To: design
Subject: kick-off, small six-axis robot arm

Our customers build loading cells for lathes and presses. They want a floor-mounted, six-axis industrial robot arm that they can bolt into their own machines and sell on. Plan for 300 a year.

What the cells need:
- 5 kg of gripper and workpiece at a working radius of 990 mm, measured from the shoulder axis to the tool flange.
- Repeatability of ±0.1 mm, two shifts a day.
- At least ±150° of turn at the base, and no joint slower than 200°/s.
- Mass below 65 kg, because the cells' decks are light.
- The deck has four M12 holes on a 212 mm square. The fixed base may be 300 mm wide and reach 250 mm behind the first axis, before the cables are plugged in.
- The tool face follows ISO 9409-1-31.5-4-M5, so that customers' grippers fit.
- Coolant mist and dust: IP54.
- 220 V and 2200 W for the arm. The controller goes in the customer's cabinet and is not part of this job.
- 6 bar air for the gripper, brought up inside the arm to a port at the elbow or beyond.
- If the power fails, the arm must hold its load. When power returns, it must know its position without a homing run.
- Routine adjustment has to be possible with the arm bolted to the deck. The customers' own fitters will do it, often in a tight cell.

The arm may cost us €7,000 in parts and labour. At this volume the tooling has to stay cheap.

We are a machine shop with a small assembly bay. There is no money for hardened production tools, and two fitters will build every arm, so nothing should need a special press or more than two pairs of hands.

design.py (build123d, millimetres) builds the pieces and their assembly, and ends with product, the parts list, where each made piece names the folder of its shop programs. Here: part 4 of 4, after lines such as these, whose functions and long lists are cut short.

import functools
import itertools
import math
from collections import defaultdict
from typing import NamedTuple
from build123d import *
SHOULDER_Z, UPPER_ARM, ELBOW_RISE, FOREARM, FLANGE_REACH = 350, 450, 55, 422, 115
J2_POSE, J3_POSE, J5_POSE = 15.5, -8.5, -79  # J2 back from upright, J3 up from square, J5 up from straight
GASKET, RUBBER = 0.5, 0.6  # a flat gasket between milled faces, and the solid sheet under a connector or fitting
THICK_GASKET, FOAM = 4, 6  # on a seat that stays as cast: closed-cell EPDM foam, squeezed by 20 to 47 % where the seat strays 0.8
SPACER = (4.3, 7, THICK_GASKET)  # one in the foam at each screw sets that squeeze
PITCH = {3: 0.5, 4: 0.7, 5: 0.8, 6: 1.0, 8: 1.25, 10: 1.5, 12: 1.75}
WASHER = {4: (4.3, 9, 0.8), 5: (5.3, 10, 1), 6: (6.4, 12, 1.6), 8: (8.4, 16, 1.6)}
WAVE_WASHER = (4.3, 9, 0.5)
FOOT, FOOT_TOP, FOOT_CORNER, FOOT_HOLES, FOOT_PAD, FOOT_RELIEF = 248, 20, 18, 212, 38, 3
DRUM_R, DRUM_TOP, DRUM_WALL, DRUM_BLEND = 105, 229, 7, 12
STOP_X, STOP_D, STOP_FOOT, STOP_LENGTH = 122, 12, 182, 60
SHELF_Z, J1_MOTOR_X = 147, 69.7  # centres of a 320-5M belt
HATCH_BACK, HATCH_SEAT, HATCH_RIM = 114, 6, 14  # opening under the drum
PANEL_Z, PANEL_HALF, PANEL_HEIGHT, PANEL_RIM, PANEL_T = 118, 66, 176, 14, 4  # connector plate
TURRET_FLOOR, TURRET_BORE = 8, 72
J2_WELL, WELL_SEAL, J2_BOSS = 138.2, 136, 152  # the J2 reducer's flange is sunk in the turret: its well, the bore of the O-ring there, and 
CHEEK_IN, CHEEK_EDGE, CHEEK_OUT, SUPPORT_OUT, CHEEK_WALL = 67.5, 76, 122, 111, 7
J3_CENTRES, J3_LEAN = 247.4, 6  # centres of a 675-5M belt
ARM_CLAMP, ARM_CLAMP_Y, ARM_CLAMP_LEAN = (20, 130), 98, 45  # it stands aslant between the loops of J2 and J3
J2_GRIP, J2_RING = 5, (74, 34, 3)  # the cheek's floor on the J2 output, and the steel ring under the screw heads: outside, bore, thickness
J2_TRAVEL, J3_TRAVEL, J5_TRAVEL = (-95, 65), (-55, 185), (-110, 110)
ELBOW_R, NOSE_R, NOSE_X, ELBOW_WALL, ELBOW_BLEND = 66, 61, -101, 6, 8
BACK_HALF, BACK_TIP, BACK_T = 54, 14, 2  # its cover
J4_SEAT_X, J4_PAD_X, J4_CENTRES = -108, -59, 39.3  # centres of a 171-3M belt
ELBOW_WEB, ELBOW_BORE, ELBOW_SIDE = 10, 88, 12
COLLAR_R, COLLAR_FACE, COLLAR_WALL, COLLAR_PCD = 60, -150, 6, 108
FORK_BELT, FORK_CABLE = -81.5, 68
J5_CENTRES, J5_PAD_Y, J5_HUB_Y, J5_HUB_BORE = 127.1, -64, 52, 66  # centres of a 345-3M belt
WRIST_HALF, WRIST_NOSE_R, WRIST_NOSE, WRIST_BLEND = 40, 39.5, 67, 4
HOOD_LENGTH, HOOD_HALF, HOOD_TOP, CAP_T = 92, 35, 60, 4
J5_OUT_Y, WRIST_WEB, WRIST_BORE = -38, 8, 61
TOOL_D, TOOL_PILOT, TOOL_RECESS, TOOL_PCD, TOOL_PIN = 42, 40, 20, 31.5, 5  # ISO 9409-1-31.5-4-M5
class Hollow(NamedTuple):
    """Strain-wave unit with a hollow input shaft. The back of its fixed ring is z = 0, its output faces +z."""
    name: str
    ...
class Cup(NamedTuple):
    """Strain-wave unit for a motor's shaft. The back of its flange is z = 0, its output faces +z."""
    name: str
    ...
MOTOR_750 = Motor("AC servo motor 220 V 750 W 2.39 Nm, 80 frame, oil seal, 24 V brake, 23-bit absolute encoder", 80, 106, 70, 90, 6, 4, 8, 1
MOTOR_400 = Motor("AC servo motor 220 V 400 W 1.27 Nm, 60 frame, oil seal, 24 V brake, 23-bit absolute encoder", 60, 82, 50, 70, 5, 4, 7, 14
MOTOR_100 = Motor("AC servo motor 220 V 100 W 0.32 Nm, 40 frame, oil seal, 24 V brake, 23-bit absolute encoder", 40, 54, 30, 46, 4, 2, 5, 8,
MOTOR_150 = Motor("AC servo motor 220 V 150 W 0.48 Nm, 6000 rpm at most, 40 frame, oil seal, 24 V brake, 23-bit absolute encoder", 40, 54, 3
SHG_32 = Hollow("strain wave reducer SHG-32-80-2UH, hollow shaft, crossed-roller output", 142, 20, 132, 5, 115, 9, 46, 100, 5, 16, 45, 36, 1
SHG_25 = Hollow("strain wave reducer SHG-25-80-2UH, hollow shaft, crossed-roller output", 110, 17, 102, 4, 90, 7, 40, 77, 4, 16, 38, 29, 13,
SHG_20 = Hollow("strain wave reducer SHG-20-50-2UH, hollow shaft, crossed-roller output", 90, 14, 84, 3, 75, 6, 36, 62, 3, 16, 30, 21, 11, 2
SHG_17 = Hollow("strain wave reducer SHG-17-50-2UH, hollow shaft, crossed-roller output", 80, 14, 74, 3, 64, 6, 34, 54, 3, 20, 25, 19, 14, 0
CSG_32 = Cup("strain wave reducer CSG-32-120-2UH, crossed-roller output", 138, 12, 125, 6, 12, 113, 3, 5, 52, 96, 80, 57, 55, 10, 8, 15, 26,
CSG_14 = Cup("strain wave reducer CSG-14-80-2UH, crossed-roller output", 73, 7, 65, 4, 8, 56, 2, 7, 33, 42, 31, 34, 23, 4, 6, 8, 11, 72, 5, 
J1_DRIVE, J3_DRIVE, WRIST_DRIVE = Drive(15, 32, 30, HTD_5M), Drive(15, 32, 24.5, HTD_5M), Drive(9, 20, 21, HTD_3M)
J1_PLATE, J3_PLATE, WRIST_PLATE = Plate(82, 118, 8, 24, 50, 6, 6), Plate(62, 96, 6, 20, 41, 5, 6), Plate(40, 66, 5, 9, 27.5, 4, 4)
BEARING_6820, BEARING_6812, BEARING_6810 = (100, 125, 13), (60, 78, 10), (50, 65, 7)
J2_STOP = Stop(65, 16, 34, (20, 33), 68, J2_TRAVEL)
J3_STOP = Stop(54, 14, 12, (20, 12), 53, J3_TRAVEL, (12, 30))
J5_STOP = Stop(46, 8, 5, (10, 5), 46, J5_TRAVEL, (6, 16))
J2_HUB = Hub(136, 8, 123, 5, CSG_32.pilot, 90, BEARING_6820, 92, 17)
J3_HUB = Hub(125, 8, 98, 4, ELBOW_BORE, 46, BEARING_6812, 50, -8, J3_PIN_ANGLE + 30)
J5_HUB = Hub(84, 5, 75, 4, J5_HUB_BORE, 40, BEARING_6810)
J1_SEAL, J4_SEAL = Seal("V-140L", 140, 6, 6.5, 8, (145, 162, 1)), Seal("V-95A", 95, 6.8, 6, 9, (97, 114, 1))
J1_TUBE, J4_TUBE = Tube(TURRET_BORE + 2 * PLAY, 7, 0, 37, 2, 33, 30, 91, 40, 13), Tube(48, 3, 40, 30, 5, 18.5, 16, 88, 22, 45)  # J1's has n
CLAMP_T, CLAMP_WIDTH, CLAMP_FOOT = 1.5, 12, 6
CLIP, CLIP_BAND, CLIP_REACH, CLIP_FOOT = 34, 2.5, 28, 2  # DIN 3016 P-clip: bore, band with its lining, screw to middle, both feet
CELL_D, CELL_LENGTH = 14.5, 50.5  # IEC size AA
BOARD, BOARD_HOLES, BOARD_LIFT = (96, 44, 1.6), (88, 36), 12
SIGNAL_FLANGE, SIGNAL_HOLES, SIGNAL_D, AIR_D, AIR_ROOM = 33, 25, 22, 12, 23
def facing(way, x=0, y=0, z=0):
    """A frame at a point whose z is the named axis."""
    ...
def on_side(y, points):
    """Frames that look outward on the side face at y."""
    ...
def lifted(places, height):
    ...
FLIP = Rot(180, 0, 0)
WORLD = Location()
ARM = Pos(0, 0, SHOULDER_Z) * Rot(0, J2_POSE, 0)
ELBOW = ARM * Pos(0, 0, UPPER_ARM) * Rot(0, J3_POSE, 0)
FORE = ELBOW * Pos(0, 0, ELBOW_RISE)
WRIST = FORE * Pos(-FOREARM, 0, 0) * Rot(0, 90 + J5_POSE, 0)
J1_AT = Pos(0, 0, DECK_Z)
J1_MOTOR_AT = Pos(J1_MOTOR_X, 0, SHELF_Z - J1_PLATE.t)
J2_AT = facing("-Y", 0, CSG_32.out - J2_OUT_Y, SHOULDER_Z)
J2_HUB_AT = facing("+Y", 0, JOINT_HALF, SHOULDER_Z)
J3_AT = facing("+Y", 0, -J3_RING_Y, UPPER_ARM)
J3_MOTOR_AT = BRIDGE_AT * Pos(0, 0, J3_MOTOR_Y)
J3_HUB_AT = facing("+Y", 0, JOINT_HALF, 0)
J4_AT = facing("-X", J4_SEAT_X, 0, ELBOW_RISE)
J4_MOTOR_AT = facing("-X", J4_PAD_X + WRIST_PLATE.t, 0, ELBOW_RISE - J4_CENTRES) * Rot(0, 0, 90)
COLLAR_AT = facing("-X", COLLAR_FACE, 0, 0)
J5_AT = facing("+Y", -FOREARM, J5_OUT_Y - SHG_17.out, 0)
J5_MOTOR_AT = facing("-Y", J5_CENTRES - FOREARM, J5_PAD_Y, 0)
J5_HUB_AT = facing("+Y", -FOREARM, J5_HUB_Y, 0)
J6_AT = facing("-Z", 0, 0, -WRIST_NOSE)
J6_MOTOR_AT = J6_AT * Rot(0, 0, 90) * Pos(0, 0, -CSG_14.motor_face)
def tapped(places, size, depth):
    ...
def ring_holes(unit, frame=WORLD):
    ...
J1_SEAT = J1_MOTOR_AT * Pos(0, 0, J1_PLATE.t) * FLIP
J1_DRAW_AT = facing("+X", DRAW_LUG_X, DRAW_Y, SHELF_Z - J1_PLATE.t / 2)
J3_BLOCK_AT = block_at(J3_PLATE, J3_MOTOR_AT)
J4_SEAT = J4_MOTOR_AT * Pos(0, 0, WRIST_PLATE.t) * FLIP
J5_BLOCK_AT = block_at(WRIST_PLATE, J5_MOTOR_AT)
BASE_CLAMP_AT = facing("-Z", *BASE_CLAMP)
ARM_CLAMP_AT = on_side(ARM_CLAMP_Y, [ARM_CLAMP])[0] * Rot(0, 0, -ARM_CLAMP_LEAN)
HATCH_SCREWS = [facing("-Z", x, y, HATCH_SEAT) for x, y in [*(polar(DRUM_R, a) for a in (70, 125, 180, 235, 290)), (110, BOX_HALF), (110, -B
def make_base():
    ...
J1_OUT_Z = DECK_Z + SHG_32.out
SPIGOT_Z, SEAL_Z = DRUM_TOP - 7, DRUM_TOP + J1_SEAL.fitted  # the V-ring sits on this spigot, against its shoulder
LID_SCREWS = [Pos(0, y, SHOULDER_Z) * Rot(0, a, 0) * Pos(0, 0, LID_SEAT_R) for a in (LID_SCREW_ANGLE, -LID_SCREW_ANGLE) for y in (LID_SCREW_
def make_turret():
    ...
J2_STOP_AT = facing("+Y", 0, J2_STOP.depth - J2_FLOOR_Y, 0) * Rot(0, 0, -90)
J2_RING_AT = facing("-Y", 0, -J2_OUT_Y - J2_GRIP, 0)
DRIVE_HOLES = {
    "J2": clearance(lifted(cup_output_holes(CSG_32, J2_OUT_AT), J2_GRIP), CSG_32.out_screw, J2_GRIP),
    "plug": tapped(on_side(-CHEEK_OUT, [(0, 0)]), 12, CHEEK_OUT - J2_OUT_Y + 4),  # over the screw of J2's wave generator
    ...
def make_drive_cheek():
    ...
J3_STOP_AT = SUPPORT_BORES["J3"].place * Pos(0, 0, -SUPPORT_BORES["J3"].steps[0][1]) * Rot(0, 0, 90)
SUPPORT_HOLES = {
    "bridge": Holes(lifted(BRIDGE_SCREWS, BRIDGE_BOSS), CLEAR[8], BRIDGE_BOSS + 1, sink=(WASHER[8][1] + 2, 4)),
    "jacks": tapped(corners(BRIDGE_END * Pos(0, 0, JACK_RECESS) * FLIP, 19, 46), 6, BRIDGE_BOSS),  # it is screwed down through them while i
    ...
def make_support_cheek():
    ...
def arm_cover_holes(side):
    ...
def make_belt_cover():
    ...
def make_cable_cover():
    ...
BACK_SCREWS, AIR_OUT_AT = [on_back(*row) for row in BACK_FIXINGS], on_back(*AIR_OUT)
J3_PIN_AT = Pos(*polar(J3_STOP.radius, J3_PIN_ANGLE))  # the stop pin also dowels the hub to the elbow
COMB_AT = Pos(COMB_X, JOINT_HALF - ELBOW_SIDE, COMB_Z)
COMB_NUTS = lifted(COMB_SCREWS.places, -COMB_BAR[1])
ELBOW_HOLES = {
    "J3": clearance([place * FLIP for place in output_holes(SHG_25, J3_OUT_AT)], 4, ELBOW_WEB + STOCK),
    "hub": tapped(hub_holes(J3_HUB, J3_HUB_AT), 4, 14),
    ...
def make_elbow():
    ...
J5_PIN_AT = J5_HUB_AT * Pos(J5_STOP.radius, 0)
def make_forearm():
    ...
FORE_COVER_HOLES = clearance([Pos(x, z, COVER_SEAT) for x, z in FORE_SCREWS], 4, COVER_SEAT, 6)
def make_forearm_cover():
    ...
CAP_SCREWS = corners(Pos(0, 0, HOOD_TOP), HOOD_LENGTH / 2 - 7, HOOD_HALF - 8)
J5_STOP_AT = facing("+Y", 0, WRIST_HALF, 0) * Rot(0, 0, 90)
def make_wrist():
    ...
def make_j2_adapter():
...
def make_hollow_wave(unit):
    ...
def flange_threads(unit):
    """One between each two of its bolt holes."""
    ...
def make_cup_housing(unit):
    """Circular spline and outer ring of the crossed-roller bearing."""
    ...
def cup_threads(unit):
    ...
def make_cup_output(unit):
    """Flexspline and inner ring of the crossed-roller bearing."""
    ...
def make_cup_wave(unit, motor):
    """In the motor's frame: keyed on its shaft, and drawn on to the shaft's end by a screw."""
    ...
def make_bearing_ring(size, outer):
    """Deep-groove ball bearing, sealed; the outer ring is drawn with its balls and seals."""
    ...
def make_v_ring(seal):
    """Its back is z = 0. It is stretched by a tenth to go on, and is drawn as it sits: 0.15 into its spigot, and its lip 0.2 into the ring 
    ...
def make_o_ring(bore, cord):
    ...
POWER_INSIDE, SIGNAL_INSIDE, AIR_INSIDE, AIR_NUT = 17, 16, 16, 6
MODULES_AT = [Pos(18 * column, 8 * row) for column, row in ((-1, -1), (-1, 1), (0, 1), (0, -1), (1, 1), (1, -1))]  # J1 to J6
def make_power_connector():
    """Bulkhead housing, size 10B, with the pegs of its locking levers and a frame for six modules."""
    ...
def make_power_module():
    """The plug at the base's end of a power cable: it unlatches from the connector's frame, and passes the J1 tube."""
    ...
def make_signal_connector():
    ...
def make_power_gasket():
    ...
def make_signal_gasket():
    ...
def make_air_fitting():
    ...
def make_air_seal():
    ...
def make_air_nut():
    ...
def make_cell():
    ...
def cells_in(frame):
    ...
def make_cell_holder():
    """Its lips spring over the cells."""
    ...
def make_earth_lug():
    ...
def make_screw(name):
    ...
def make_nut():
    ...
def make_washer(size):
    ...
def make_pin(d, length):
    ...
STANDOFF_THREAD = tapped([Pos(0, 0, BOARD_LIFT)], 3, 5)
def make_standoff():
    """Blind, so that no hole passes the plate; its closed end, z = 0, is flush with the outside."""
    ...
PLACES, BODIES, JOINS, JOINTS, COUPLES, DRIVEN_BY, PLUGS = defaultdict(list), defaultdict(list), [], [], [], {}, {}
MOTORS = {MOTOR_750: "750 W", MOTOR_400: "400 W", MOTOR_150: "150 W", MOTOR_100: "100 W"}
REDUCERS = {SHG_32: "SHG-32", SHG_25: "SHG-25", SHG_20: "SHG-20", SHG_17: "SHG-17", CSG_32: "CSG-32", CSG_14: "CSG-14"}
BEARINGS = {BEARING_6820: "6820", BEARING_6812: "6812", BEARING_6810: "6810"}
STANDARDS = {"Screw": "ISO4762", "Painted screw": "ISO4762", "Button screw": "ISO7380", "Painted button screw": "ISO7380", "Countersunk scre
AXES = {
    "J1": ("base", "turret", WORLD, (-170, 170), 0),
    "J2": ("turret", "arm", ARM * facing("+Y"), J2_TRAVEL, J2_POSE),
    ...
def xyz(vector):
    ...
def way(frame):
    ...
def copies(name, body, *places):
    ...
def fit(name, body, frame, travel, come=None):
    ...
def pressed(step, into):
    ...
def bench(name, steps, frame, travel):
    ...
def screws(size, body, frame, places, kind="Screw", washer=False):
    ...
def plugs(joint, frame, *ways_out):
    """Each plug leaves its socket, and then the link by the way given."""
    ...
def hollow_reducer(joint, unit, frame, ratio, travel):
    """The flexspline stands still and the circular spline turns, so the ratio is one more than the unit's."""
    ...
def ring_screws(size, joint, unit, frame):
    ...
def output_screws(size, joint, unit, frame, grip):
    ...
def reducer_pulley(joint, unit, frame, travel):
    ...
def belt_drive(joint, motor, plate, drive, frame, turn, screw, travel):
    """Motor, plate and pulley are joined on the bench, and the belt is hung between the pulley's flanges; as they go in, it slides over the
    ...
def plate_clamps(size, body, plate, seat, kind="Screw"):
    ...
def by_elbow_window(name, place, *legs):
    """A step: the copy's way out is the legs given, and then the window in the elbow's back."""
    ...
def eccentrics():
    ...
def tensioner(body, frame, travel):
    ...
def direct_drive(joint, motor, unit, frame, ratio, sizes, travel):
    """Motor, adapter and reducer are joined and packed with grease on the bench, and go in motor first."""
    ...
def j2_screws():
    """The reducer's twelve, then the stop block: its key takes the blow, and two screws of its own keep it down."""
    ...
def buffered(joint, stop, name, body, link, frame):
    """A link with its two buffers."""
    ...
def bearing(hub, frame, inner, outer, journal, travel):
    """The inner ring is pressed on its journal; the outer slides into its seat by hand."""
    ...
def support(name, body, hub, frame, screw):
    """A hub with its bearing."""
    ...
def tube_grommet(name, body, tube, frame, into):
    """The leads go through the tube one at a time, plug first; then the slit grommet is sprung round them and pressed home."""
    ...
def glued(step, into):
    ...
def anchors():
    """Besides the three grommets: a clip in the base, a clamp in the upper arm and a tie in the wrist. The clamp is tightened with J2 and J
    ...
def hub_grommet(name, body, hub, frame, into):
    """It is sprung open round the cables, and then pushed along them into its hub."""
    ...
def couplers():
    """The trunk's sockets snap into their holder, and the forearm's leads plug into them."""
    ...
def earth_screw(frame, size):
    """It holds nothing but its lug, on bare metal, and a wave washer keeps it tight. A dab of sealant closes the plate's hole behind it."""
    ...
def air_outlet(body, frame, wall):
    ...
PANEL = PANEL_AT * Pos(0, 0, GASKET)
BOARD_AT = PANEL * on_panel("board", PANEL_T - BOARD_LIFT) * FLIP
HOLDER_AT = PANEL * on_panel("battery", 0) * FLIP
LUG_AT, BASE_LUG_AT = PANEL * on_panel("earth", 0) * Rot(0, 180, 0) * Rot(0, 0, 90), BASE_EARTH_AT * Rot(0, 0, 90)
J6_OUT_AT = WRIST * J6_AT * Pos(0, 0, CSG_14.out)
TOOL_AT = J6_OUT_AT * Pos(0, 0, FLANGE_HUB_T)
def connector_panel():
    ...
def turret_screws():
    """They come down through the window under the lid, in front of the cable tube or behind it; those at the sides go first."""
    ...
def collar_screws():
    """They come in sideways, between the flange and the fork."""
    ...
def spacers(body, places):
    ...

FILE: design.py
def arm_cover(name, side, rim):
    frame, out = ARM * Pos(0, side * (rim + GASKET), 0), ARM * facing("+Y" if side > 0 else "-Y")
    return [fit("Arm gasket", "arm", ARM * facing("-Y", 0, side * rim + GASKET * (side > 0), 0), 15, out), fit(name, "arm", frame, 15, out),
            *screws("M4x12", "arm", frame, arm_cover_holes(side)["screws"].places)]


def forearm_cover(rim):
    frame = FORE * on_side(rim, [(0, 0)])[0]
    return [fit("Forearm gasket", "forearm", frame, 15), fit("Forearm cover", "forearm", frame * Pos(0, 0, GASKET), 15),
            *screws("M4x12", "forearm", frame * Pos(0, 0, GASKET), FORE_COVER_HOLES.places, "Button screw")]

def order_of_assembly():
    j3, j4, j5, collar = ARM * J3_AT, ELBOW * J4_AT, FORE * J5_AT, FORE * COLLAR_AT
    j1_tube, j2_ring, j3_hub, side_support = Pos(0, 0, J1_OUT_Z + TURRET_FLOOR - J1_TUBE.t), ARM * J2_RING_AT, ELBOW * J3_HUB_AT, FORE * J5_HUB_AT
    across, hatch, barrel, hood = facing("+Y"), Pos(0, 0, HATCH_SEAT - GASKET), Pos(0, 0, SHOULDER_Z), WRIST * Pos(0, 0, HOOD_TOP)
    return [
        # J1
        {"put": copies("Base", "base", WORLD)},
        pressed(fit("J1 stop pin", "base", Pos(STOP_X, 0, STOP_FOOT), 30), "Base-1"),
        hollow_reducer("J1", SHG_32, J1_AT, 80, 55), *ring_screws("M5x30", "J1", SHG_32, J1_AT),
        glued(fit("J1 seal ring", "base", Pos(0, 0, DRUM_TOP - J1_SEAL.ring[2]), 25), "Base-1"),  # with retaining compound
        *reducer_pulley("J1", SHG_32, J1_AT, 190),
        *belt_drive("J1", MOTOR_750, J1_PLATE, J1_DRIVE, J1_MOTOR_AT, -90, "M6x16", -185),
        *plate_clamps("M6x20", "base", J1_PLATE, J1_SEAT, "Hex bolt"), *screws("M5x35", "base", WORLD, [J1_DRAW_AT]), *plugs("J1", WORLD, (0, 0, -70)),  # a ring spanner reaches the bolts from the connector opening
        *bench("turret", [fit("Turret", "turret", WORLD, 10), pressed(fit("J1 tube", "turret", j1_tube, -40), "Turret-1"),
                          pressed(fit("J1 seal", "turret", facing("-Z", 0, 0, SEAL_Z), J1_TUBE.length), "Turret-1")], WORLD, J1_TUBE.length + 2),
        *turret_screws(),
        tube_grommet("Turret grommet", "turret", J1_TUBE, j1_tube, "J1 tube-1"),
        # J2
        *direct_drive("J2", MOTOR_750, CSG_32, J2_AT, 120, ("M6x16", "M5x12"), 175), *j2_screws(), *plugs("J2", WORLD, (0, 0, 50), (0, 65, 0)),
        *support("J2 hub", "turret", J2_HUB, J2_HUB_AT, "M5x12"),
        *bench("drive cheek", buffered("J2", J2_STOP, "Drive cheek", "arm", ARM, J2_STOP_AT), across, -185),
        fit("J2 clamp ring", "arm", j2_ring, 10), *screws("M10x20", "arm", ARM, lifted(DRIVE_HOLES["J2"].places, J2_RING[2])), *screws("M12x10", "arm", ARM, DRIVE_HOLES["plug"].places, "Set screw"),
        # J3
        hollow_reducer("J3", SHG_25, j3, 80, 45), *ring_screws("M4x25", "J3", SHG_25, j3),
        fit("Elbow", "elbow", ELBOW, 20, across), *output_screws("M4x20", "J3", SHG_25, j3, ELBOW_WEB),
        pressed(fit("J3 stop pin", "elbow", j3_hub * J3_PIN_AT * Pos(0, 0, J3_HUB.flange + J3_STOP.depth - J3_STOP.pin[1]), 15), "Elbow-1"),
        by_elbow_window("Coupler holder", COMB_AT, (0, -25, 0)), *[by_elbow_window("Nut M4", COMB_AT * place, (0, 0, -10), (0, -20, 0), (0, 0, 15)) for place in COMB_NUTS],
        *screws("M4x20", "elbow", ELBOW, ELBOW_HOLES["holder"].places),
        *support("J3 hub", "elbow", J3_HUB, j3_hub, "M4x12"),
        *reducer_pulley("J3", SHG_25, j3, 25),
        *belt_drive("J3", MOTOR_400, J3_PLATE, J3_DRIVE, ARM * J3_MOTOR_AT, 0, "M5x12", 155),
        *tensioner("arm", ARM * J3_BLOCK_AT, 40), *plate_clamps("M5x16", "arm", J3_PLATE, ARM * J3_MOTOR_AT), *plugs("J3", ARM, (0, 90, 0)),
        *bench("support cheek", buffered("J3", J3_STOP, "Support cheek", "arm", ARM, J3_STOP_AT), across, 40), *screws("M8x30", "arm", ARM, SUPPORT_HOLES["bridge"].places, washer=True),
        # J4
        pressed(fit("J4 seal", "elbow", j4 * Pos(0, 0, J4_SEAT_X - NOSE_X), 15), "Elbow-1"),
        hollow_reducer("J4", SHG_20, j4, 50, 15), *ring_screws("M3x20", "J4", SHG_20, j4), *reducer_pulley("J4", SHG_20, j4, 170),
        *belt_drive("J4", MOTOR_150, WRIST_PLATE, WRIST_DRIVE, ELBOW * J4_MOTOR_AT, 180, "M4x10", -155),
        *plate_clamps("M4x12", "elbow", WRIST_PLATE, ELBOW * J4_SEAT), *eccentrics(), *plugs("J4", ELBOW, (70, 0, 0)),
        *bench("collar", [fit("Collar", "forearm", collar, 10), glued(fit("J4 seal ring", "forearm", collar * Pos(0, 0, -COLLAR_TRACK) * FLIP, 12), "Collar-1")], collar, 52),
        *output_screws("M3x12", "J4", SHG_20, j4, COLLAR_WALL), fit("J4 sleeve", "forearm", collar, J4_TUBE.length + 2), *screws("M3x8", "forearm", collar, tube_screws(J4_TUBE).places),
        tube_grommet("Forearm grommet", "forearm", J4_TUBE, collar, "J4 sleeve-1"),
        fit("Forearm", "forearm", FORE, J4_TUBE.head + 5, collar), *collar_screws(),
        # J5
        *bench("wrist", buffered("J5", J5_STOP, "Wrist", "wrist", WRIST, J5_STOP_AT), collar, 130),
        hollow_reducer("J5", SHG_17, j5, 50, -48), *screws("M3x20", "forearm", j5, [place * FLIP for place in ring_holes(SHG_17)]), *output_screws("M3x16", "J5", SHG_17, j5, WRIST_WEB),
        pressed(fit("J5 stop pin", "forearm", FORE * J5_PIN_AT * Pos(0, 0, -J5_STOP.pin[1]), 20), "Forearm-1"),
        *bench("side support", [fit("Side support", "forearm", side_support, 10),
                                bearing(J5_HUB, side_support * Pos(0, 0, WRIST_HALF - J5_HUB_Y - BEARING_6810[2]), "forearm", "wrist", "Side support-1", -10)], side_support, 40),
        *screws("M4x12", "forearm", side_support, hub_screws(J5_HUB).places), *reducer_pulley("J5", SHG_17, j5, 10),
        *belt_drive("J5", MOTOR_150, WRIST_PLATE, WRIST_DRIVE, FORE * J5_MOTOR_AT, 0, "M4x10", 132),
        *tensioner("forearm", FORE * J5_BLOCK_AT, 30), *plate_clamps("M4x12", "forearm", WRIST_PLATE, FORE * J5_MOTOR_AT), *plugs("J5", FORE, (0, 80, 0)),
        # J6
        *direct_drive("J6", MOTOR_100, CSG_14, WRIST * J6_AT, 80, ("M4x12", "M3x8"), 112), fit("J6 clamp ring", "wrist", WRIST * J6_AT, 40), *screws("M4x35", "wrist", WRIST * J6_AT, J6_RING_HOLES.places), *plugs("J6", WRIST, (0, 3, 70)),
        fit("Flange hub", "flange", J6_OUT_AT, 10), *screws("M4x8", "flange", J6_OUT_AT, FLANGE_HUB_HOLES[0].places),
        pressed(fit("Dowel", "flange", TOOL_AT * TOOL_DOWEL_AT * Pos(0, 0, -TOOL_DOWEL[1] / 2), 10), "Flange hub-1"),
        fit("Tool flange", "flange", TOOL_AT, 10), *screws("M3x10", "flange", TOOL_AT, TOOL_HOLES[0].places),
        # The trunk and the forearm's four leads come finished and tested, and are laid as the links go together; the motors' plugs are listed with their motors
        # The loops are laid, the trunk is wrapped and clamped, and the covers close it in.
        hub_grommet("J2 guide", "turret", J2_HUB, J2_HUB_AT, "J2 hub-1"), hub_grommet("Elbow grommet", "elbow", J3_HUB, j3_hub, "J3 hub-1"), *couplers(),
        *anchors(), *earth_screw(BASE_LUG_AT, "M4x8"), *connector_panel(),
        fit("Bottom gasket", "base", hatch, -10), fit("Bottom plate", "base", hatch * Pos(0, 0, -HATCH_T), -10), *screws("M4x8", "base", WORLD, lifted(HATCH_SCREWS, GASKET + HATCH_T), "Button screw"),
        fit("Lid gasket", "turret", barrel, 45), *spacers("turret", LID_SCREWS), fit("Turret lid", "turret", barrel, 45), *screws("M4x12", "turret", barrel, LID_HOLES.places, "Painted button screw"),
        fit("Elbow gasket", "elbow", ELBOW, 75, ELBOW * facing("+X")), *spacers("elbow", [ELBOW * place for place in BACK_SCREWS]),
        *bench("elbow cover", [fit("Elbow cover", "elbow", ELBOW, 10), *air_outlet("elbow", ELBOW * AIR_OUT_AT * Pos(0, 0, THICK_GASKET + BACK_T), BACK_T)], ELBOW * facing("+X"), 75),
        *screws("M4x12", "elbow", ELBOW, BACK_HOLES.places, "Painted button screw"),
        *arm_cover("Belt cover", -1, CHEEK_OUT), *arm_cover("Cable cover", 1, SUPPORT_OUT), *forearm_cover(FORK_BELT), *forearm_cover(FORK_CABLE),
        fit("Cap gasket", "wrist", hood, 10), fit("Wrist cap", "wrist", hood * Pos(0, 0, GASKET), 10), *screws("M3x10", "wrist", WRIST, lifted(CAP_SCREWS, GASKET + CAP_T), "Countersunk screw"),
    ]


# ================================================================ harness
BEND = 3.2  # a bend's radius, in diameters
HARNESS_Y, TRUNK_X, TRUNK_Y, TRUNK_Z, LOOP_Y, LOOP_Z = ARM_CLAMP_Y + 5.2, 148, 53.5, 50, -68, 26
CLIP_X, _, CLIP_Z = (BASE_CLAMP_AT * CLIP_LOOP).position


def run(body, frame, *points):
    """Corners: the body that each lies in, its place, and its radius if it isn't the cable's own."""
    return [(body, (frame * Pos(*point)).position, 0) for point in points]


def in_lane(corners_, across, lane, radius):
    """One cable's corners, beside those of a bundle's middle, whose bends have the radius given."""
    headings = [(b[1] - a[1]).normalized() for a, b in zip(corners_, corners_[1:])]
    offset, result = across * lane[0] + headings[0].cross(across) * lane[1], []
    for (body, point, _), before, after in zip(corners_, [headings[0], *headings], [*headings, headings[-1]]):
        mitre, inward = offset - before * offset.dot(after) / (1 + before.dot(after)), after - before * after.dot(before)
        result.append((body, point + mitre, radius - offset.dot(inward.normalized()) if inward.length > 1e-6 else 0))
        offset = mitre - after * mitre.dot(after)
    return result


# J1's loop swings across the drum and back, and takes the joint's turn as twist.
J1_LOOP = [(0, 0, 110), (-30, 60, LOOP_Z), (30, LOOP_Y, LOOP_Z), (20, -75, 150)]
# From the J1 axis the trunk loops up to its clip, drops past the motor, and rises again to the connector plate; that hanging length lets the plate out.
BASE_RUN = run("base", WORLD, (0, 0, CLIP_Z), *J1_LOOP, (CLIP_X, LOOP_Y, CLIP_Z), (CLIP_X, TRUNK_Y, CLIP_Z), (J1_MOTOR_X, TRUNK_Y, TRUNK_Z), (TRUNK_X, TRUNK_Y, TRUNK_Z), (TRUNK_X, TRUNK_Y, CLIP_Z))
# The trunk climbs under the J2 motor, leaves the hub, and turns up over the axis. Its loop bows toward the back of the cheek, and rolls from a C into an S as J2 turns.
TURRET_RUN = run("turret", WORLD, (0, 0, J1_OUT_Z), (0, 0, 282), (0, HARNESS_Y, SHOULDER_Z - 20.5))
CLAMP_RUN = run("arm", ARM * ARM_CLAMP_AT, *[(0, side * CLAMP_WIDTH / 2, HARNESS_Y - ARM_CLAMP_Y) for side in (1, -1)])
J2_LOOP, J2_LOOP_R = run("arm", WORLD, (0, HARNESS_Y, SHOULDER_Z + 36)) + run("arm", ARM * ARM_CLAMP_AT, (0, 99, HARNESS_Y - ARM_CLAMP_Y)), 32
# J3's loop winds freely up the cheek from the same clamp, and takes the joint's 120 degrees each way as twist.
ROUND_Y, J3_LOOP_R, J3_HUB_R = HARNESS_Y + ROUND_MIDDLE, 36, 30
J3_LOOP = (run("arm", ARM * ARM_CLAMP_AT, *[(0, along, ROUND_Y - ARM_CLAMP_Y) for along in (0, -70)]) + run("arm", ARM, (70, ROUND_Y, 280))
           + run("arm", ARM * Pos(0, 0, UPPER_ARM) * Rot(0, J3_APPROACH, 0), (0, ROUND_Y, -82)) + run("elbow", ELBOW, (0, ROUND_Y, 0), (0, 0, 0)))
# The four leads of J5 and J6 hang in a loop beside the J4 motor, between the sleeve and their couplers, and take J4's turn as twist.
SLEEVE_R, SLEEVE_Y = 23, -30
SLEEVE_RUN = run("forearm", FORE, (COLLAR_FACE, 0, 0)) + run("elbow", ELBOW, (16, 0, ELBOW_RISE), *[(x, SLEEVE_Y, z) for x, z in ((16, 34), (16, -33), (-32, -33), (-32, 92))], (-32, 0, 92))


def j3_loop(line):
    """A line's corners from the arm's clamp to the J3 axis: its lane changes from the flat bundle's to the round one's, and turns with the joint."""
    twist = sum(J3_TRAVEL) / 2 - J3_POSE
    lanes = [Vector(LANES[line]) - Vector(0, ROUND_MIDDLE), *[Vector(ROUND_LANES[line]).rotate(Axis.Z, share * twist) for share in (0, 0.6, 1)]]
    return [in_lane(J3_LOOP, Plane(ARM * ARM_CLAMP_AT).x_dir, tuple(lane), radius)[k + 1] for k, (lane, radius) in enumerate(zip(lanes, [J3_LOOP_R] * 3 + [J3_HUB_R]))]


def trunk(line):
    """A line's way from the rear box until it leaves the trunk: J2's in the turret, J3's behind the arm's clamp, the others in the elbow."""
    across, up = LANES[line]
    base = in_lane(BASE_RUN, Vector(1, 0, 0), (across, -up), 34)[-2::-1]
    onward = in_lane(TURRET_RUN + J2_LOOP + CLAMP_RUN, Vector(1, 0, 0), (across, up), J2_LOOP_R)
    return [(*base[0][:2], 0), *base[1:], *(onward[:1] if line[0] == "J2" else onward), *(j3_loop(line) if line in ROUND_LANES else [])]


def cable(d, finish, corners_):
    """Straight runs, joined by bends of over three diameters' radius."""
    headings = [(b[1] - a[1]).normalized() for a, b in zip(corners_, corners_[1:])]
    through = [(*corners_[0][:2], headings[0])]
    for (body, point, radius), before, after in zip(corners_[1:], headings, headings[1:]):
        reach = max(max(radius, BEND * d) * math.tan(math.radians(before.get_angle(after)) / 2), 2)
        through += [(body, point - before * reach, before), (body, point + after * reach, after)]
    through.append((*corners_[-1][:2], headings[-1]))
    return {"d": d, "finish": finish, "through": [[body, xyz(point), xyz(heading)] for body, point, heading in through]}


def leaving(body, frame, start, length):
    return run(body, frame, (0, 0, start), (0, 0, start + length))


def from_panel(frame, start, onward):
    """Straight in from the connector plate, as deep as the next corner."""
    return leaving("base", frame, start, frame.position.X - start - onward[0][1].X) + onward


SOCKET_HEIGHT, FRAME_EARTH = BOARD[2] + 6, -28
POWER_BACK, SIGNAL_BACK = (PANEL * on_panel(name, PANEL_T + GASKET) * FLIP for name in ("power", "signal"))


LINKS = {"base": WORLD, "turret": WORLD, "arm": ARM, "elbow": ELBOW, "forearm": FORE, "wrist": WRIST}
# Each cable's last corners, in the link that carries its motor.
BRANCHES = {
    ("J1", "power"): [(140, -44, 110), (123, 24, 107), (119, 27, 56)],
    ("J1", "encoder"): [(136, -50, 82), (112, 35, 103), (121, 26, 44)],
    ("J2", "power"): [(4, -8, 286), (-56, -14, 300)],
    ("J2", "encoder"): [(-3.5, -6.5, 272), (-40, -4, 276), (-50, 38, 304)],
    ("J3", "power"): [(5, 94, 156), (52, 43, 179), (70, 19, 183)],
    ("J3", "encoder"): [(6, 87, 149), (17, 64, 195), (62, 22, 214)],
    ("J4", "power"): [(5.5, 55, -4.5), (23, 16, -19), (53, 42, 15)],
    ("J4", "encoder"): [(-1, 51, -7), (10, 43, 1), (38, 47, 29)],
    ("J5", "power"): [(-214, -3, 3.3), (-234, -1, 38)],
    ("J5", "encoder"): [(-214, 3, 3), (-234, 14, 38)],
    ("J6", "power"): [(-18, -2, 53), (-38, 1, 27)],
    ("J6", "encoder"): [(-23, 8, 46), (-35, -1, 44)],
    "air": [(0, 25, 0), (5, 15, -40), (32, -28, -30)],
}
# In the elbow: the corners from the grommet up to each coupler's socket, and from its plug to the loop.
TO_COUPLERS = {
    ("J5", "encoder"): ([(-6.5, 36, -2.5), (-33, 37, 22)], [(-33, 37, 96)]),
    ("J5", "power"): ([(-5.5, 38, 4.5), (-19, 37, 26)], [(-19, 37, 97)]),
    ("J6", "encoder"): ([(1, 38, 7), (-5, 37, 28)], [(-5, 37, 96)]),
    ("J6", "power"): ([(6.5, 37, 2.5), (9, 37, 28)], [(9, 37, 97)]),
}
FORK_RUN = run("forearm", FORE, (COLLAR_FACE, 0, 0), (-228, 0, 0), (-262, 62, 0), (-FOREARM, 68, -8), (-FOREARM, 0, -8))


def forearm_way(line):
    """A lead's corners from the loop in the elbow through the sleeve, and J6's on to its tie."""
    across, up = SLEEVE_LANES[line]
    corners_ = in_lane(SLEEVE_RUN, Plane(FORE).y_dir, (across, -up), SLEEVE_R)[-2::-1]
    if line[0] == "J6":
        tied = TIED_AT[line[1] == "encoder"]
        corners_ += in_lane(FORK_RUN, Plane(FORE).y_dir, (across, up), SLEEVE_R)[1:-1] + run("wrist", WRIST * J6_MOTOR_AT, (*tied, -46), (*tied, -106))
    return corners_


def motor_ways(k, part):
    """The corners of a motor's cable from the connector plate to its plug; those of J5 and J6 are two cables, which meet at a coupler."""
    joint, power = f"J{k + 1}", part == "power"
    line, link = (joint, part), AXES[joint][0]
    start = (POWER_BACK * MODULES_AT[k], POWER_INSIDE) if power else (BOARD_AT * Pos(*BOARD_ENCODERS[k]), SOCKET_HEIGHT)
    straight = {"J1": 34 if power else 28, "J2": 38 if power else 18}.get(joint, BEND * LINES[line] + 0.5)
    end = run(link, LINKS[link], *BRANCHES[line]) + leaving(link, PLUGS[line][0] * facing("+Y"), PLUG_GRIP, straight)[::-1]
    if line not in COUPLERS_AT:
        return [from_panel(*start, (trunk(line) if line in LANES else []) + end)]
    coupler, (before, after) = ELBOW * COUPLERS_AT[line], TO_COUPLERS[line]
    return [from_panel(*start, trunk(line)) + run("elbow", ELBOW, *before) + run("elbow", coupler, (0, 0, COUPLER_TAIL)),
            run("elbow", coupler, (0, 0, COUPLER_TOP)) + run("elbow", ELBOW, *after) + forearm_way(line) + end]


def motor_cables():
    return [cable(LINES[f"J{k + 1}", part], finish, corners_) for k in range(6) for part, finish in (("power", "orange rubber"), ("encoder", "dark green rubber")) for corners_ in motor_ways(k, part)]


def harness():
    air = (from_panel(PANEL * on_panel("air") * FLIP, AIR_INSIDE - GASKET, run("base", WORLD, (155, -55, 43)) + trunk("air")) + run("elbow", ELBOW, *BRANCHES["air"])
           + leaving("elbow", ELBOW * AIR_OUT_AT * FLIP, AIR_INSIDE - GASKET - THICK_GASKET - BACK_T, 16)[::-1])
    signal = leaving("base", SIGNAL_BACK, SIGNAL_INSIDE, 27) + leaving("base", BOARD_AT * Pos(*BOARD_SIGNAL), SOCKET_HEIGHT, 23)[::-1]
    earths = [leaving("base", LUG_AT * facing("+Y", 0, 0, 2.2), 11, 8.5) + run("base", POWER_BACK, (-38.5, -10, 28), (FRAME_EARTH, 8, 28), (FRAME_EARTH, 8, POWER_INSIDE)),
              leaving("base", BASE_LUG_AT * facing("+Y", 0, 0, 2.2), 11, 10) + run("base", WORLD, (148, 21, 200), (148, -48, 200), (148, -48, 181)) + run("base", POWER_BACK, (FRAME_EARTH, -12, 41), (FRAME_EARTH, -12, POWER_INSIDE))]
    cells = [cable(1.2, finish, run("base", place, (side, 2, CELL_LENGTH / 2), (side, 14, CELL_LENGTH / 2)) + leaving("base", BOARD_AT * Pos(x + side, y), SOCKET_HEIGHT, 7)[::-1])
             for place, (x, y) in zip(cells_in(HOLDER_AT), BOARD_CELLS) for side, finish in ((-1, "red rubber"), (1, "black rubber"))]
    return [*motor_cables(), cable(LINES["air"], "blue plastic", air), cable(7, "grey rubber", signal), *[cable(2.5, "yellow rubber", lead) for lead in earths], *cells]


# ================================================================ product
GREEN, BAR, SHEET = "#6fe02a paint", "aluminium 6061-T6", "aluminium 5052-H32"
CAST = "aluminium A356"  # the foundry heat treats it to T6
MADE = [
    (CAST, GREEN, "Base", "Turret", "Drive cheek", "Support cheek", "Belt cover", "Cable cover", "Elbow", "Forearm", "Forearm cover", "Wrist"),
    (BAR, GREEN, "Collar"),
    (BAR, "aluminium", "J1 tube", "J1 pulley", "J3 pulley", "J4 pulley", "J5 pulley", "Tension block"),
    (SHEET, GREEN, "Turret lid", "Elbow cover", "Wrist cap"),
    ("steel C45", "blackened steel", "J2 hub", "J3 hub", "Side support", "J2 adapter", "J6 adapter", "Tool flange"),
    ("mild steel S235", "zinc steel", "Motor plate 750 W", "Motor plate 400 W", "Motor plate 150 W"),
    ("steel DC01", "zinc steel", "Bottom plate", "Cable clamp"),
    ("steel DC01", GREEN, "Connector plate"),
    ("acetal (POM)", "white plastic", "J4 sleeve"),
    ("foam", "black rubber", "Bottom gasket", "Connector gasket", "Arm gasket", "Forearm gasket", "Cap gasket"),
    ("FR4", "green plastic", "Encoder board"),
    ("steel C45", "blackened steel", "Flange hub", "J2 clamp ring", "J2 stop block"),
    ("mild steel S235", "zinc steel", "J4 eccentric"),
    ("stainless steel 304", "stainless steel", "J1 seal ring", "J4 seal ring"),
    ("rubber NBR", "black rubber", "Turret grommet", "J2 guide", "Elbow grommet", "Forearm grommet"),
    ("foam", "black rubber", "Lid gasket", "Elbow gasket"),
    ("rubber", "red rubber", "J2 buffer"),  # the compound is a urethane rubber of 95 Shore A
    (BAR, "black paint", "J6 clamp ring"),
    ("PA12", "black plastic", "Coupler holder"),
]
BELTS = {"J1": (J1_DRIVE, J1_MOTOR_X, 320), "J3": (J3_DRIVE, J3_CENTRES, 675), "J4": (WRIST_DRIVE, J4_CENTRES, 171), "J5": (WRIST_DRIVE, J5_CENTRES, 345)}
MOTOR_DRIVES = {MOTOR_750: J1_DRIVE, MOTOR_400: J3_DRIVE, MOTOR_150: WRIST_DRIVE}
# At J4 and J5 the sealed reducer's own drag at speed, 0.42 and 0.32 N m, comes off first: (0.48 x 40 / 20 - 0.42) x 51 x 0.7 is 19 at J4, and J5 has 23.
RATINGS = {"J1": (169, 395, 225), "J2": (215, 459, 225), "J3": (90, 178, 270), "J4": (18, 44, 307), "J5": (18, 44, 337), "J6": (14, 30, 337)}


def threads(*features):
    return [{"male": False, "d": holes.d, "pitch": PITCH[holes.d], "from": xyz(place.position), "to": xyz((place * Pos(0, 0, -holes.depth)).position)} for holes in features for place in holes.places]


def bought(name, finish, material, **more):
    return {"bought": name, "finish": finish, "material": material, **more}

def pieces():
    table = {name: {"folder": name.lower().replace(" ", "_"), "material": material, "finish": finish} for material, finish, *names in MADE for name in names}
    for motor, size in MOTORS.items():
        for part, finish, grams in zip(("Stator", "Rotor", "Brake", "Encoder"), ("black paint", "steel", "dark grey paint", "black plastic"), motor.grams):
            table[f"{part} {size}"] = bought(motor.name, finish, "steel", grams=grams)
        table[f"Encoder {size}"]["threads"] = coupling(socket_at(motor, "encoder"), False)
        table[f"Rotor {size}"]["threads"] = threads(tapped([Pos(0, 0, motor.shaft_length)], end_screw(motor), 12))
    for motor, drive in MOTOR_DRIVES.items():
        hub, start, _ = motor_pulley_hub(motor, drive)
        table[f"Motor pulley {MOTORS[motor]}"] = bought(f"timing pulley HTD {drive.motor_teeth}-{drive.form.pitch}M-{drive.width}, flanged, bore {motor.shaft} with keyway", "aluminium", BAR,
                                                        threads=threads(tapped([facing("+X", hub / 2, 0, start + 4)], 4, hub / 2 - key_top(motor))))
    for unit, size in REDUCERS.items():
        for part, grams in zip(("housing", "output", "wave generator"), unit.grams):
            table[f"{size} {part}"] = bought(unit.name, "blackened steel" if unit is CSG_14 else "steel", "steel", grams=grams)
        table[f"{size} output"]["threads"] = threads(hollow_threads(unit) if isinstance(unit, Hollow) else cup_threads(unit))
        if isinstance(unit, Cup):
            table[f"{size} housing"]["threads"] = threads(flange_threads(unit))
        elif unit.shaft_pcd:
            table[f"{size} wave generator"]["threads"] = threads(shaft_threads(unit))
    for joint, (drive, _, length) in BELTS.items():
        table[f"{joint} belt"] = bought(f"timing belt HTD {length}-{drive.form.pitch}M-{drive.width}", "black rubber", "rubber CR")
    for (bore, outside, width), number in BEARINGS.items():
        for side in ("inner", "outer"):
            table[f"Bearing {number} {side} ring"] = bought(f"deep-groove ball bearing {number}-2RS C3, {bore} x {outside} x {width}", "steel", "bearing steel 100Cr6")
    for joint, seal in (("J1", J1_SEAL), ("J4", J4_SEAL)):
        table[f"{joint} seal"] = bought(f"V-ring seal {seal.name}, for a {seal.shaft} shaft", "black rubber", "rubber NBR")
    for joint, unit, motor in (("J2", CSG_32, MOTOR_750), ("J6", CSG_14, MOTOR_100)):
        table[f"{joint} O-ring"], table[f"{joint} motor O-ring"] = ({"bought": f"ORING {bore}x{unit.cord}"} for bore in (unit.pilot, motor.pilot))
    for joint, stop in (("J3", J3_STOP), ("J5", J5_STOP)):
        table[f"{joint} buffer"] = bought("polyurethane buffer {} x {}, 90 Shore A".format(*stop.buffer), "red rubber", "TPU")
        table[f"{joint} stop pin"] = {"bought": "ISO2338 {}x{}".format(*stop.pin)}
    for name in PLACES:
        kind, _, size = name.rpartition(" ")
        if kind in STANDARDS:
            table[name] = {"bought": f"{STANDARDS[kind]} {size}", "finish": GREEN if "Painted" in kind else "blackened steel"}
        elif kind == "Washer":
            table[name] = {"bought": f"ISO7089 {size}"}
    return table | {
        "J1 stop pin": {"bought": f"ISO2338 {STOP_D}x{STOP_LENGTH}", "finish": GREEN},
        "J2 well O-ring": {"bought": f"ORING {WELL_SEAL}x{CSG_32.cord}"},
        "Gasket spacer": bought("spacer sleeve {} x {} x {}".format(*SPACER), "stainless steel", "stainless steel 304"),
        "Dowel": {"bought": "ISO2338 {}x{}".format(*TOOL_DOWEL)},
        "Standoff": bought(f"blind self-clinching standoff M3, {BOARD_LIFT} long, for a 4.2 hole", "zinc steel", "steel", threads=threads(STANDOFF_THREAD)),
        "Wave washer": {"bought": "DIN137 M4"},
        **dict.fromkeys(("Base wrap", "Trunk wrap", "Wrist wrap"), bought("closed-cell foam tape", "dark grey rubber", "foam")),
        "Cable clip": bought(f"rubber-lined P-clip DIN 3016, {CLIP} x 15, for M6", "zinc steel", "steel", grams=20),
        "Cable tie": bought(f"cable tie {TIE[0]} x 200", "black plastic", "PA6"),
        "Nut M4": {"bought": "ISO4032 M4"},
        "Air nut": {"bought": f"ISO4035 M{AIR_D}x1"},
        "Air fitting": bought(f"bulkhead push-in air fitting for 4 mm tube, M{AIR_D}x1", "nickel", "brass C360", threads=[{"male": True, "d": AIR_D, "pitch": 1, "from": [0, 0, 0], "to": [0, 0, 3 - AIR_INSIDE]}]),
        "Motor plug": bought("flat keyed servo power plug, 6 poles, 250 V 15 A peak", "black plastic", "PBT-GF30", grams=5),
        "Encoder plug": bought("round keyed M8 connector with screw lock, 6 poles and screen, 30 V", "nickel", "zinc", grams=5, threads=coupling(WORLD, True)),
        "Power connector": bought("heavy-duty connector size 10B, earthed frame for six half-size modules", "grey paint", "aluminium A380", grams=150),
        "Power module": bought("half-size plug-in contact module, 9 poles, 250 V 10 A", "light grey plastic", "PC V0", grams=8),
        **{f"{part.capitalize()} coupler {half}": bought(f"in-line push-pull connector, keyed cable {half} {COUPLER_D[part]} across, 6 poles and screen, {rating}", "black plastic", "PBT-GF30", grams=4)
           for part, rating in (("power", "250 V 5 A peak"), ("encoder", "30 V")) for half in ("socket", "plug")},
        "Signal connector": bought("round flange connector, 19 poles, 60 V 5 A", "nickel", "zinc", grams=45),
        "Power gasket": bought("flange gasket for a size 10B housing", "black rubber", "rubber NBR"),
        "Signal gasket": bought("flange gasket for a round connector, 25 mm between holes", "black rubber", "rubber NBR"),
        "Air seal": bought(f"flat sealing washer {AIR_D} x {AIR_D + 4}", "black rubber", "rubber NBR"),
        "Earth lug": bought("ring terminal M4, 1.5 mm2", "tin", "copper"),
        "Cell": bought("lithium thionyl chloride primary cell ER14505, 3.6 V 2.4 Ah", "purple plastic", "steel", grams=19),
        "Cell holder": bought("battery holder for two AA cells, with contacts and four leads", "black plastic", "PP"),
    }


def placed(name, piece):
    return [place * piece for place in PLACES[name]]


def placed_screws(name):
    kind, _, size = name.rpartition(" ")
    return placed(name, make_screw(f"{STANDARDS[kind]} {size}"))


if __name__ == "__main__":
    order = order_of_assembly()
    assembly = Compound(children=[
        *placed("Base", make_base()),  # Base
        *placed("Turret", make_turret()),  # Turret
        *placed("Drive cheek", make_drive_cheek()),  # Drive cheek
        *placed("Support cheek", make_support_cheek()),  # Support cheek
        *placed("Belt cover", make_belt_cover()),  # Belt cover
        *placed("Cable cover", make_cable_cover()),  # Cable cover
        *placed("Elbow", make_elbow()),  # Elbow
        *placed("Forearm", make_forearm()),  # Forearm
        *placed("Forearm cover", make_forearm_cover()),  # Forearm cover
        *placed("Wrist", make_wrist()),  # Wrist
        *placed("Collar", make_collar()),  # Collar
        *placed("J2 adapter", make_j2_adapter()),  # J2 adapter
        *placed("J1 tube", make_j1_tube()),  # J1 tube
        *placed("J1 pulley", make_j1_pulley()),  # J1 pulley
        *placed("J3 pulley", make_j3_pulley()),  # J3 pulley
        *placed("J4 pulley", make_j4_pulley()),  # J4 pulley
        *placed("J5 pulley", make_j5_pulley()),  # J5 pulley
        *placed("Tension block", make_tension_block()),  # Tension block
        *placed("Turret lid", make_turret_lid()),  # Turret lid
        *placed("Elbow cover", make_elbow_cover()),  # Elbow cover
        *placed("Wrist cap", make_wrist_cap()),  # Wrist cap
        *placed("J2 hub", make_j2_hub()),  # J2 hub
        *placed("J3 hub", make_j3_hub()),  # J3 hub
        *placed("Side support", make_side_support()),  # Side support
        *placed("J6 adapter", make_j6_adapter()),  # J6 adapter
        *placed("Tool flange", make_tool_flange()),  # Tool flange
        *placed("Motor plate 750 W", make_motor_plate_750_w()),  # Motor plate 750 W
        *placed("Motor plate 400 W", make_motor_plate_400_w()),  # Motor plate 400 W
        *placed("Motor plate 150 W", make_motor_plate_150_w()),  # Motor plate 150 W
        *placed("Bottom plate", make_bottom_plate()),  # Bottom plate
        *placed("Cable clamp", make_cable_clamp()),  # Cable clamp
        *placed("Connector plate", make_connector_plate()),  # Connector plate
        *placed("J4 sleeve", make_j4_sleeve()),  # J4 sleeve
        *placed("Bottom gasket", make_bottom_gasket()),  # Bottom gasket
        *placed("Connector gasket", make_connector_gasket()),  # Connector gasket
        *placed("Lid gasket", make_lid_gasket()),  # Lid gasket
        *placed("Arm gasket", make_arm_gasket()),  # Arm gasket
        *placed("Elbow gasket", make_elbow_gasket()),  # Elbow gasket
        *placed("Forearm gasket", make_forearm_gasket()),  # Forearm gasket
        *placed("Cap gasket", make_cap_gasket()),  # Cap gasket
        *placed("Encoder board", make_encoder_board()),  # Encoder board
        *placed("Flange hub", make_flange_hub()),  # Flange hub
        *placed("J2 clamp ring", make_j2_clamp_ring()),  # J2 clamp ring
        *placed("J2 stop block", make_j2_stop_block()),  # J2 stop block
        *placed("J4 eccentric", make_j4_eccentric()),  # J4 eccentric
        *placed("J1 seal ring", make_j1_seal_ring()),  # J1 seal ring
        *placed("J4 seal ring", make_j4_seal_ring()),  # J4 seal ring
        *placed("Turret grommet", make_turret_grommet()),  # Turret grommet
        *placed("J2 guide", make_j2_guide()),  # J2 guide
        *placed("Elbow grommet", make_elbow_grommet()),  # Elbow grommet
        *placed("Forearm grommet", make_forearm_grommet()),  # Forearm grommet
        *placed("J2 buffer", make_j2_buffer()),  # J2 buffer
        *placed("J6 clamp ring", make_j6_clamp_ring()),  # J6 clamp ring
        *placed("Coupler holder", make_coupler_holder()),  # Coupler holder
        *placed("Stator 750 W", make_stator(MOTOR_750)),  # Stator 750 W
        *placed("Rotor 750 W", make_rotor(MOTOR_750)),  # Rotor 750 W
        *placed("Brake 750 W", make_motor_end(MOTOR_750, "power")),  # Brake 750 W
        *placed("Encoder 750 W", make_motor_end(MOTOR_750, "encoder")),  # Encoder 750 W
        *placed("Motor pulley 750 W", make_motor_pulley(MOTOR_750, J1_DRIVE)),  # Motor pulley 750 W
        *placed("Stator 400 W", make_stator(MOTOR_400)),  # Stator 400 W
        *placed("Rotor 400 W", make_rotor(MOTOR_400)),  # Rotor 400 W
        *placed("Brake 400 W", make_motor_end(MOTOR_400, "power")),  # Brake 400 W
        *placed("Encoder 400 W", make_motor_end(MOTOR_400, "encoder")),  # Encoder 400 W
        *placed("Motor pulley 400 W", make_motor_pulley(MOTOR_400, J3_DRIVE)),  # Motor pulley 400 W
        *placed("Stator 100 W", make_stator(MOTOR_100)),  # Stator 100 W
        *placed("Rotor 100 W", make_rotor(MOTOR_100)),  # Rotor 100 W
        *placed("Brake 100 W", make_motor_end(MOTOR_100, "power")),  # Brake 100 W
        *placed("Encoder 100 W", make_motor_end(MOTOR_100, "encoder")),  # Encoder 100 W
        *placed("Stator 150 W", make_stator(MOTOR_150)),  # Stator 150 W
        *placed("Rotor 150 W", make_rotor(MOTOR_150)),  # Rotor 150 W
        *placed("Brake 150 W", make_motor_end(MOTOR_150, "power")),  # Brake 150 W
        *placed("Encoder 150 W", make_motor_end(MOTOR_150, "encoder")),  # Encoder 150 W
        *placed("Motor pulley 150 W", make_motor_pulley(MOTOR_150, WRIST_DRIVE)),  # Motor pulley 150 W
        *placed("SHG-32 housing", make_hollow_housing(SHG_32)),  # SHG-32 housing
        *placed("SHG-32 output", make_hollow_output(SHG_32)),  # SHG-32 output
        *placed("SHG-32 wave generator", make_hollow_wave(SHG_32)),  # SHG-32 wave generator
        *placed("SHG-25 housing", make_hollow_housing(SHG_25)),  # SHG-25 housing
        *placed("SHG-25 output", make_hollow_output(SHG_25)),  # SHG-25 output
        *placed("SHG-25 wave generator", make_hollow_wave(SHG_25)),  # SHG-25 wave generator
        *placed("SHG-20 housing", make_hollow_housing(SHG_20)),  # SHG-20 housing
        *placed("SHG-20 output", make_hollow_output(SHG_20)),  # SHG-20 output
        *placed("SHG-20 wave generator", make_hollow_wave(SHG_20)),  # SHG-20 wave generator
        *placed("SHG-17 housing", make_hollow_housing(SHG_17)),  # SHG-17 housing
        *placed("SHG-17 output", make_hollow_output(SHG_17)),  # SHG-17 output
        *placed("SHG-17 wave generator", make_hollow_wave(SHG_17)),  # SHG-17 wave generator
        *placed("CSG-32 housing", make_cup_housing(CSG_32)),  # CSG-32 housing
        *placed("CSG-32 output", make_cup_output(CSG_32)),  # CSG-32 output
        *placed("CSG-32 wave generator", make_cup_wave(CSG_32, MOTOR_750)),  # CSG-32 wave generator
        *placed("CSG-14 housing", make_cup_housing(CSG_14)),  # CSG-14 housing
        *placed("CSG-14 output", make_cup_output(CSG_14)),  # CSG-14 output
        *placed("CSG-14 wave generator", make_cup_wave(CSG_14, MOTOR_100)),  # CSG-14 wave generator
        *placed("J1 belt", make_belt(*BELTS["J1"][:2])),  # J1 belt
        *placed("J3 belt", make_belt(*BELTS["J3"][:2])),  # J3 belt
        *placed("J4 belt", make_belt(*BELTS["J4"][:2])),  # J4 belt
        *placed("J5 belt", make_belt(*BELTS["J5"][:2])),  # J5 belt
        *placed("Bearing 6820 inner ring", make_bearing_ring(BEARING_6820, outer=False)),  # Bearing 6820 inner ring
        *placed("Bearing 6820 outer ring", make_bearing_ring(BEARING_6820, outer=True)),  # Bearing 6820 outer ring
        *placed("Bearing 6812 inner ring", make_bearing_ring(BEARING_6812, outer=False)),  # Bearing 6812 inner ring
        *placed("Bearing 6812 outer ring", make_bearing_ring(BEARING_6812, outer=True)),  # Bearing 6812 outer ring
        *placed("Bearing 6810 inner ring", make_bearing_ring(BEARING_6810, outer=False)),  # Bearing 6810 inner ring
        *placed("Bearing 6810 outer ring", make_bearing_ring(BEARING_6810, outer=True)),  # Bearing 6810 outer ring
        *placed("J1 seal", make_v_ring(J1_SEAL)),  # J1 seal
        *placed("J4 seal", make_v_ring(J4_SEAL)),  # J4 seal
        *placed("J2 O-ring", make_o_ring(CSG_32.pilot, CSG_32.cord)),  # J2 O-ring
        *placed("J6 O-ring", make_o_ring(CSG_14.pilot, CSG_14.cord)),  # J6 O-ring
        *placed("J2 motor O-ring", make_o_ring(MOTOR_750.pilot, CSG_32.cord)),  # J2 motor O-ring
        *placed("J6 motor O-ring", make_o_ring(MOTOR_100.pilot, CSG_14.cord)),  # J6 motor O-ring
        *placed("J2 well O-ring", make_o_ring(WELL_SEAL, CSG_32.cord)),  # J2 well O-ring
        *placed("Gasket spacer", make_washer(SPACER)),  # Gasket spacer
        *placed("J3 buffer", make_buffer(J3_STOP)),  # J3 buffer
        *placed("J5 buffer", make_buffer(J5_STOP)),  # J5 buffer
        *placed("Motor plug", make_plug("power")),  # Motor plug
        *placed("Encoder plug", make_plug("encoder")),  # Encoder plug
        *placed("Power connector", make_power_connector()),  # Power connector
        *placed("Power module", make_power_module()),  # Power module
        *placed("Power coupler socket", make_coupler_socket("power")),  # Power coupler socket
        *placed("Power coupler plug", make_coupler_plug("power")),  # Power coupler plug
        *placed("Encoder coupler socket", make_coupler_socket("encoder")),  # Encoder coupler socket
        *placed("Encoder coupler plug", make_coupler_plug("encoder")),  # Encoder coupler plug
        *placed("Signal connector", make_signal_connector()),  # Signal connector
        *placed("Air fitting", make_air_fitting()),  # Air fitting
        *placed("Nut M4", make_nut()),  # Nut M4
        *placed("Air nut", make_air_nut()),  # Air nut
        *placed("Cell", make_cell()),  # Cell
        *placed("Earth lug", make_earth_lug()),  # Earth lug
        *placed("Standoff", make_standoff()),  # Standoff
        *placed("J1 stop pin", make_pin(STOP_D, STOP_LENGTH)),  # J1 stop pin
        *placed("J3 stop pin", make_pin(*J3_STOP.pin)),  # J3 stop pin
        *placed("J5 stop pin", make_pin(*J5_STOP.pin)),  # J5 stop pin
        *placed("Dowel", make_pin(*TOOL_DOWEL)),  # Dowel
        *placed("Cell holder", make_cell_holder()),  # Cell holder
        *placed("Power gasket", make_power_gasket()),  # Power gasket
        *placed("Signal gasket", make_signal_gasket()),  # Signal gasket
        *placed("Air seal", make_air_seal()),  # Air seal
        *placed("Wave washer", make_washer(WAVE_WASHER)),  # Wave washer
        *placed("Cable clip", make_cable_clip()),  # Cable clip
        *placed("Cable tie", make_cable_tie()),  # Cable tie
        *placed("Base wrap", make_base_wrap()),  # Base wrap
        *placed("Trunk wrap", make_trunk_wrap()),  # Trunk wrap
        *placed("Wrist wrap", make_wrist_wrap()),  # Wrist wrap
        *placed("Washer M4", make_washer(WASHER[4])),  # Washer M4
        *placed("Washer M5", make_washer(WASHER[5])),  # Washer M5
        *placed("Washer M6", make_washer(WASHER[6])),  # Washer M6
        *placed("Washer M8", make_washer(WASHER[8])),  # Washer M8
        *placed_screws("Screw M3x6"),  # Screw M3x6
        *placed_screws("Screw M3x8"),  # Screw M3x8
        *placed_screws("Screw M3x10"),  # Screw M3x10
        *placed_screws("Screw M3x12"),  # Screw M3x12
        *placed_screws("Screw M3x16"),  # Screw M3x16
        *placed_screws("Screw M3x20"),  # Screw M3x20
        *placed_screws("Screw M4x6"),  # Screw M4x6
        *placed_screws("Screw M4x8"),  # Screw M4x8
        *placed_screws("Screw M4x10"),  # Screw M4x10
        *placed_screws("Screw M4x12"),  # Screw M4x12
        *placed_screws("Screw M4x16"),  # Screw M4x16
        *placed_screws("Screw M4x20"),  # Screw M4x20
        *placed_screws("Screw M4x25"),  # Screw M4x25
        *placed_screws("Screw M4x35"),  # Screw M4x35
        *placed_screws("Screw M5x12"),  # Screw M5x12
        *placed_screws("Screw M5x16"),  # Screw M5x16
        *placed_screws("Screw M5x30"),  # Screw M5x30
        *placed_screws("Screw M5x35"),  # Screw M5x35
        *placed_screws("Screw M6x12"),  # Screw M6x12
        *placed_screws("Screw M6x16"),  # Screw M6x16
        *placed_screws("Screw M6x35"),  # Screw M6x35
        *placed_screws("Screw M6x45"),  # Screw M6x45
        *placed_screws("Screw M8x30"),  # Screw M8x30
        *placed_screws("Screw M10x20"),  # Screw M10x20
        *placed_screws("Painted screw M5x20"),  # Painted screw M5x20
        *placed_screws("Button screw M4x8"),  # Button screw M4x8
        *placed_screws("Button screw M4x12"),  # Button screw M4x12
        *placed_screws("Painted button screw M4x12"),  # Painted button screw M4x12
        *placed_screws("Countersunk screw M3x10"),  # Countersunk screw M3x10
        *placed_screws("Set screw M3x4"),  # Set screw M3x4
        *placed_screws("Set screw M4x4"),  # Set screw M4x4
        *placed_screws("Set screw M4x6"),  # Set screw M4x6
        *placed_screws("Set screw M4x16"),  # Set screw M4x16
        *placed_screws("Set screw M12x10"),  # Set screw M12x10
        *placed_screws("Hex bolt M6x20"),  # Hex bolt M6x20
    ])

    product = {
        "name": "six-axis industrial robot arm, 5 kg, 990 mm",
        "yearly": 300,
        "pieces": pieces(),
        "bodies": dict(BODIES),
        "joins": JOINS,
        "joints": [{"name": name, "type": "hinge", "on": carrier, "moves": link, "at": xyz(frame.position), "axis": way(frame), "range": [end - pose for end in travel]}
                   for name, (carrier, link, frame, travel, pose) in AXES.items()] + JOINTS,
        "couples": COUPLES,
        "drives": [{"joint": joint, "by": DRIVEN_BY[joint], "rated": rated, "peak": peak, "speed": speed, "brake": True} for joint, (rated, peak, speed) in RATINGS.items()],
        "tools": [{"on": "Tool flange-1", "at": xyz((WRIST * Pos(0, 0, -FLANGE_REACH)).position), "payload_kg": 5}],
        # Rails, all from the controller's cabinet, which holds the mains breaker, a fuse for each rail, the six drivers and the two-channel stop circuit; the stop button cuts the drivers and the brake rail.
        #   Motors: 220 V three-phase from drivers 1 to 6, which the controller holds to 2140 W in all, as the brakes and encoders take 56 W of the arm's 2200. J1 and J2 4.2 A (12.6 peak) on 0.75 mm2, J3 2.6 A (7.8) on 0.5, J4 and J5 1.6 A (4.8) and J6 1.1 A (3.3) on 0.25. Power connector, with a plug-in module for each joint and two contacts a phase, then each joint's orange cable: U, V, W, earth.
        #   Brakes: 24 V, 2.2 A in all, one relay output for each joint; the same connector and orange cable, two more cores. They close without power.
        #   Encoders: 5 V, 0.6 A in all, and an RS-485 pair to each driver. Signal connector, grey cable, encoder board with its 1.5 A fuse, then each joint's green cable.
        #   Screens: the orange cables' end on the power connector's earth; the green and grey cables' are joined on the board, and earthed through its four screws and the plate.
        #   Backup: 3.6 V, 0.3 mA, from two cells by red and black leads, through a 0.1 A fuse and a diode each and the green cables to the encoders.
        #   Earth: from the power connector by the yellow leads to a screw of its own on the plate and on the base, and in each orange cable to each motor and link.
        #   Air: 6 bar, by the blue tube from the connector plate to the elbow cover; the gripper's valve is the user's.
        #   The orange and green cables of J5 and J6 each part at a coupler in the elbow. At the base every cable unplugs: the orange by their modules, the green from the board.
        # The cables are robot torsion cable, rated 360 degrees a metre each way. They and the tube are drawn without their greased, braided sleeve
        "cables": harness(),
        "order": order,
        "show": [
            {"move": {"J1": 70, "J2": -45, "J3": 15, "J5": 12, "J6": 70}, "seconds": 1},
            {"move": {"J2": -68, "J3": 12, "J5": 38}, "seconds": 0.6},
            {"move": {"J1": 10, "J2": -15, "J3": 30, "J4": 90, "J5": 140, "J6": -180}, "seconds": 1.3},
            {"move": {"J1": -105, "J2": -45, "J3": 15, "J4": 0, "J5": 12, "J6": 190}, "seconds": 1.8},
            {"move": {"J2": -68, "J3": 12, "J5": 38}, "seconds": 0.6},
            {"move": dict.fromkeys(AXES, 0), "seconds": 1.2},
        ],
        "stands": False,
        "mounted": ["Base-1"],
        # IP54 rests on the gaskets, the V-rings, the reducers' own seals, the latched hood of the cabinet's power cable, and anaerobic flange sealant on each milled joint between castings, hubs, adapters, collar and reducers.
        # The sealant has no thickness and holds nothing, so it is neither drawn nor among the joins
        "spec": {"grams": 55000, "volts": 220, "watts": 2200, "ip": 54, "mates": [["Base-1", f"holes {FOOT_HOLES}"], ["Tool flange-1", f"PCD {TOOL_PCD}"]]},
    }
